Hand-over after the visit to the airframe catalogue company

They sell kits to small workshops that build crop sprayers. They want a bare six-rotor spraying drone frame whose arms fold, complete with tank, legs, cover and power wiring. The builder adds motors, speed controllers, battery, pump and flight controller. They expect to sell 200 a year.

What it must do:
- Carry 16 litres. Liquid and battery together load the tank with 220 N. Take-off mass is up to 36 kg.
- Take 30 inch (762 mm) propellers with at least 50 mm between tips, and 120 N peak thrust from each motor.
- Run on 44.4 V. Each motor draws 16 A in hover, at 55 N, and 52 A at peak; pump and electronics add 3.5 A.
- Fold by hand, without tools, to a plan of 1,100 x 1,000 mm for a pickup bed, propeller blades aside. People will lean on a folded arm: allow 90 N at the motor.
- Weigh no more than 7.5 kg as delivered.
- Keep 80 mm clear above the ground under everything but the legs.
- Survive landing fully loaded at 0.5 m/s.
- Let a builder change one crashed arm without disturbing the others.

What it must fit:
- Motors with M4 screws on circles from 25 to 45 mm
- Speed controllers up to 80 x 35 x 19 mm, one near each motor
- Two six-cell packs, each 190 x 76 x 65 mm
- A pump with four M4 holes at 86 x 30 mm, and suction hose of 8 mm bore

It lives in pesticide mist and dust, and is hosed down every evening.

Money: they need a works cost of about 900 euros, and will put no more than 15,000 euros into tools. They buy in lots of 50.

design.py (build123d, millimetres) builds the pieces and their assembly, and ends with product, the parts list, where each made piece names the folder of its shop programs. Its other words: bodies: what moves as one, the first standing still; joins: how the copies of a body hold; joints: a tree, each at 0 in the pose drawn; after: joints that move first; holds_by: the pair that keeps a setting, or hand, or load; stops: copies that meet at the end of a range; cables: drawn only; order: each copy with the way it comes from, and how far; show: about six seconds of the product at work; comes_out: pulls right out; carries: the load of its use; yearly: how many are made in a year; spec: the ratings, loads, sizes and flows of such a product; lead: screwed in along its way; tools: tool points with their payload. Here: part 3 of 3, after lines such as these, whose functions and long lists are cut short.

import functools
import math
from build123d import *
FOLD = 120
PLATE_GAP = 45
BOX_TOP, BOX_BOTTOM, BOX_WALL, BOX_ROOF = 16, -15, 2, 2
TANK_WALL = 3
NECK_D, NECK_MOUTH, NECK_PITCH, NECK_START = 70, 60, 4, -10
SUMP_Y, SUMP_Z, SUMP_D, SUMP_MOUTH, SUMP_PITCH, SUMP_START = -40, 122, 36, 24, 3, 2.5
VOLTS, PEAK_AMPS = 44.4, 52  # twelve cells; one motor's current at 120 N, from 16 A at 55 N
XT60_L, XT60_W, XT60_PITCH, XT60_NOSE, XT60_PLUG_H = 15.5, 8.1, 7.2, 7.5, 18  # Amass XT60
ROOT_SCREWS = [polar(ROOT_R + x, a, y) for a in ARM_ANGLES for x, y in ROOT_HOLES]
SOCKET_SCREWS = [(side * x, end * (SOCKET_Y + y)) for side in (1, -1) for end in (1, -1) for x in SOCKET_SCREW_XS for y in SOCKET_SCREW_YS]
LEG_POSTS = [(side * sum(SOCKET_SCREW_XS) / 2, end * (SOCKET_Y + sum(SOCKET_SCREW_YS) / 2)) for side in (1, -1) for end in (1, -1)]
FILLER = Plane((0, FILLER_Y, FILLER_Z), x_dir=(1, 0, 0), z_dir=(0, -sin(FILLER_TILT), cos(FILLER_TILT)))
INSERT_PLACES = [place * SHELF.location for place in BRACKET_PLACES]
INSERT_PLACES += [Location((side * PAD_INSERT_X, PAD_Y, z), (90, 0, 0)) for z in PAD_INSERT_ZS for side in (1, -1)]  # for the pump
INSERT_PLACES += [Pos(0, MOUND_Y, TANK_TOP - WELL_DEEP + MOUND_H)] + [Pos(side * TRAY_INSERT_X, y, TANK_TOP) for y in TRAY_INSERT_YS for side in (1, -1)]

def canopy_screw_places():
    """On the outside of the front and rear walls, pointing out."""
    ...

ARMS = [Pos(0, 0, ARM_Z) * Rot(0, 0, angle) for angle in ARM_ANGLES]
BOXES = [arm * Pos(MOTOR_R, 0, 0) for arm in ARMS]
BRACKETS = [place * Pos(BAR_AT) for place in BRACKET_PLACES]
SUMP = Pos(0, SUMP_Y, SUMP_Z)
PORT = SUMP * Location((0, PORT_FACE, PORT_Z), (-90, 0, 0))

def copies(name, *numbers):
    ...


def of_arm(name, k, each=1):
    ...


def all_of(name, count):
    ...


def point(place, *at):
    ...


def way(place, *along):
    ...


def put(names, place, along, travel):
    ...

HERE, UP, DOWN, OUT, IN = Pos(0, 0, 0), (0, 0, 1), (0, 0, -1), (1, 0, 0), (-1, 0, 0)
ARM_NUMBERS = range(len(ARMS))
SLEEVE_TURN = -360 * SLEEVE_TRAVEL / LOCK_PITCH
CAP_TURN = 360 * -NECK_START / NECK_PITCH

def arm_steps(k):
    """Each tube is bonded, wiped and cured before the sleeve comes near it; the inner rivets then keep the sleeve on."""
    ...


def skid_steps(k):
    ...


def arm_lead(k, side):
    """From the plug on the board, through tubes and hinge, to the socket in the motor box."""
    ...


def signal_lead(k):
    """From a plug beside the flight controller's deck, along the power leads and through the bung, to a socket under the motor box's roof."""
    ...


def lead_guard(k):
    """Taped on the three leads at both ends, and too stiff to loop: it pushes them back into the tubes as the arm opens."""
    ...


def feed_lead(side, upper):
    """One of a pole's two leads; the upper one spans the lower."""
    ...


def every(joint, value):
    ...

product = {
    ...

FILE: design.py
    # One rail: 44.4 V from the user's twelve cells; 100 A in hover, 146 A in a climb at 1.3 g, 316 A for the seconds of full thrust.
    # Battery plug (180 A, 400 A peak) > two 8 AWG leads a pole > lacquered power board > six XT60 outlets (60 A peak) >
    # a pair of 12 AWG leads through each arm > XT60 socket in the motor box > the user's speed controller: 16 A in hover, 52 A at full thrust.
    # Throttle: the user's flight controller on the deck > signal plug > a screened pair through each arm > signal socket in the motor box > speed controller.
    # Two XT30 outlets on the board feed the pump (2.5 A) and the flight controller (1 A), through blade fuses that break 1000 A at 58 V.
    # The main rail has no fuse, as is usual where a blown fuse is a crash: its protection is left to the user's pack and speed controllers.
    "cables": [*[lead for k in ARM_NUMBERS for lead in (arm_lead(k, 1), arm_lead(k, -1), signal_lead(k), lead_guard(k))], *[feed_lead(side, upper) for side in (1, -1) for upper in (False, True)]],
    "order": [
        *[step for k in ARM_NUMBERS for step in arm_steps(k)], skid_steps(0), skid_steps(1),
        {"group": "board", "steps": [{"put": ["Power board-1"]}, put(all_of("Board socket", 6), HERE, UP, 15)]},
        {"group": "sump", "steps": [{"put": ["Sump cover-1"]}, put(["Strainer-1"], HERE, UP, 20), put(["Sump seal-1"], HERE, UP, 20), put(["Barb seal-1"], PORT, UP, 15), put(["Hose barb-1"], PORT, UP, 20)]},
        # The tank leaves its mould with the inserts in it: the wall fills each waist, and shuts it in
        {"group": "tank", "steps": [{"put": ["Tank-1", *all_of("Tank insert", len(INSERT_PLACES))]}, {**put(["@sump"], HERE, DOWN, 18), "lead": SUMP_PITCH, "at": point(SUMP, 0, 0, 0)}]},
        {"group": "cap", "steps": [{"put": ["Filler cap-1"]}, put(["Cap gasket-1"], FILLER.location, DOWN, 25), put(["Vent valve-1"], FILLER.location, UP, 15)]},
        {"put": ["Lower plate-1"]}, put(["Grommet-1"], HERE, UP, 15), put(all_of("Canopy block", 2), HERE, UP, 15), put(all_of("Floor screw", 4), HERE, DOWN, 15),
        put(["Battery plug-1"], HERE, UP, 20), put(all_of("Inlet screw", 2), HERE, UP, 20), put(all_of("Lock nut", 2), HERE, DOWN, 15),
        put(all_of("Board spacer", 4), HERE, UP, 15), put(all_of("Board screw", 4), HERE, DOWN, 15), put(["@board"], HERE, UP, 30), put(all_of("Standoff", 4), HERE, UP, 15),
        *[step for k in ARM_NUMBERS for step in (put(of_arm("Root clamp", k), HERE, UP, 15), put(of_arm("Root screw", k, 4), HERE, DOWN, 15))],
        put(all_of("Leg post", len(LEG_POSTS)), HERE, UP, 50), put(["Upper plate-1"], HERE, UP, 20), put(all_of("Root screw", 2 * len(ROOT_SCREWS))[len(ROOT_SCREWS):], HERE, UP, 15),
        put(["@skid 1"], HERE, DOWN, 20), put(["@skid 2"], HERE, DOWN, 20), put(all_of("Socket screw", len(SOCKET_SCREWS)), HERE, UP, 60),
        # Each arm slides in to its stop, and comes out again alone, by three screws and two plugs
        *[step for k in ARM_NUMBERS for step in (put([f"@arm {k + 1}"], ARMS[k], OUT, 110), put(of_arm("Keeper screw", k), HERE, UP, 15), put(of_arm("Clamp bolt", k, 2), HERE, UP, 40),
                                                 {"put": of_arm("Arm plug", k), "path": [way(ARMS[k], *move) for move in ((XT60_NOSE + 1, 0, 0), (0, 0, 12), (-15, 0, 0), (0, 0, PLATE_GAP))]})],
        put(["Equipment deck-1"], HERE, UP, 25), put(all_of("Deck screw", 4), HERE, UP, 25), put(all_of("Signal plug", 6), HERE, UP, 20),
        put(["@tank"], HERE, (0, -1, 0), 450), *[put([f"Tank screw-{n + 1}"], place, UP, 20) for n, place in enumerate(INSERT_PLACES[:len(BRACKETS)])],
        {**put(["@cap"], FILLER.location, UP, 20), "lead": NECK_PITCH, "at": point(FILLER.location, 0, 0, 0)}, put(["Canopy-1"], HERE, UP, 90),
        *[put(copies(name, n + 1, n + 2), canopy_screw_places()[n], UP, 15) for name in ("Canopy washer", "Canopy screw") for n in (0, 2)],
    ],
    "show": [
        {"move": every("lock", SLEEVE_TURN), "seconds": 1}, {"move": every("fold", FOLD), "seconds": 1.5}, {"move": every("fold", 0), "seconds": 1.5}, {"move": every("lock", 0), "seconds": 1},
        {"move": {"filler": CAP_TURN}, "seconds": 0.7}, {"move": {"filler": 0}, "seconds": 0.7},
    ],
    "tools": [{"on": "Tank-1", "at": [0, 0, 220], "payload_kg": 16}],
    "carries": [{"on": ["Tank-1"], "newtons": 220}],  # liquid and battery
    "spec": {
        "grams": 5800,
        "size": [1756, 1537, 472],
        "volts": VOLTS,
        "flows": [{"of": "water", "bar": 0.05, "in": point(FILLER.location, 0, 0, -TANK_WALL), "out": point(PORT, 0, 0, 20)}],  # from the filler to the pump's hose
        "loads": [{"on": "Motor box-1", "newtons": 120, "way": list(UP), "at": point(BOXES[0], 0, 0, BOX_TOP)},  # peak thrust of one rotor
                  {"joint": "fold 1", "newtons": 90}],  # a hand at the motor box, against the stop
    },
}
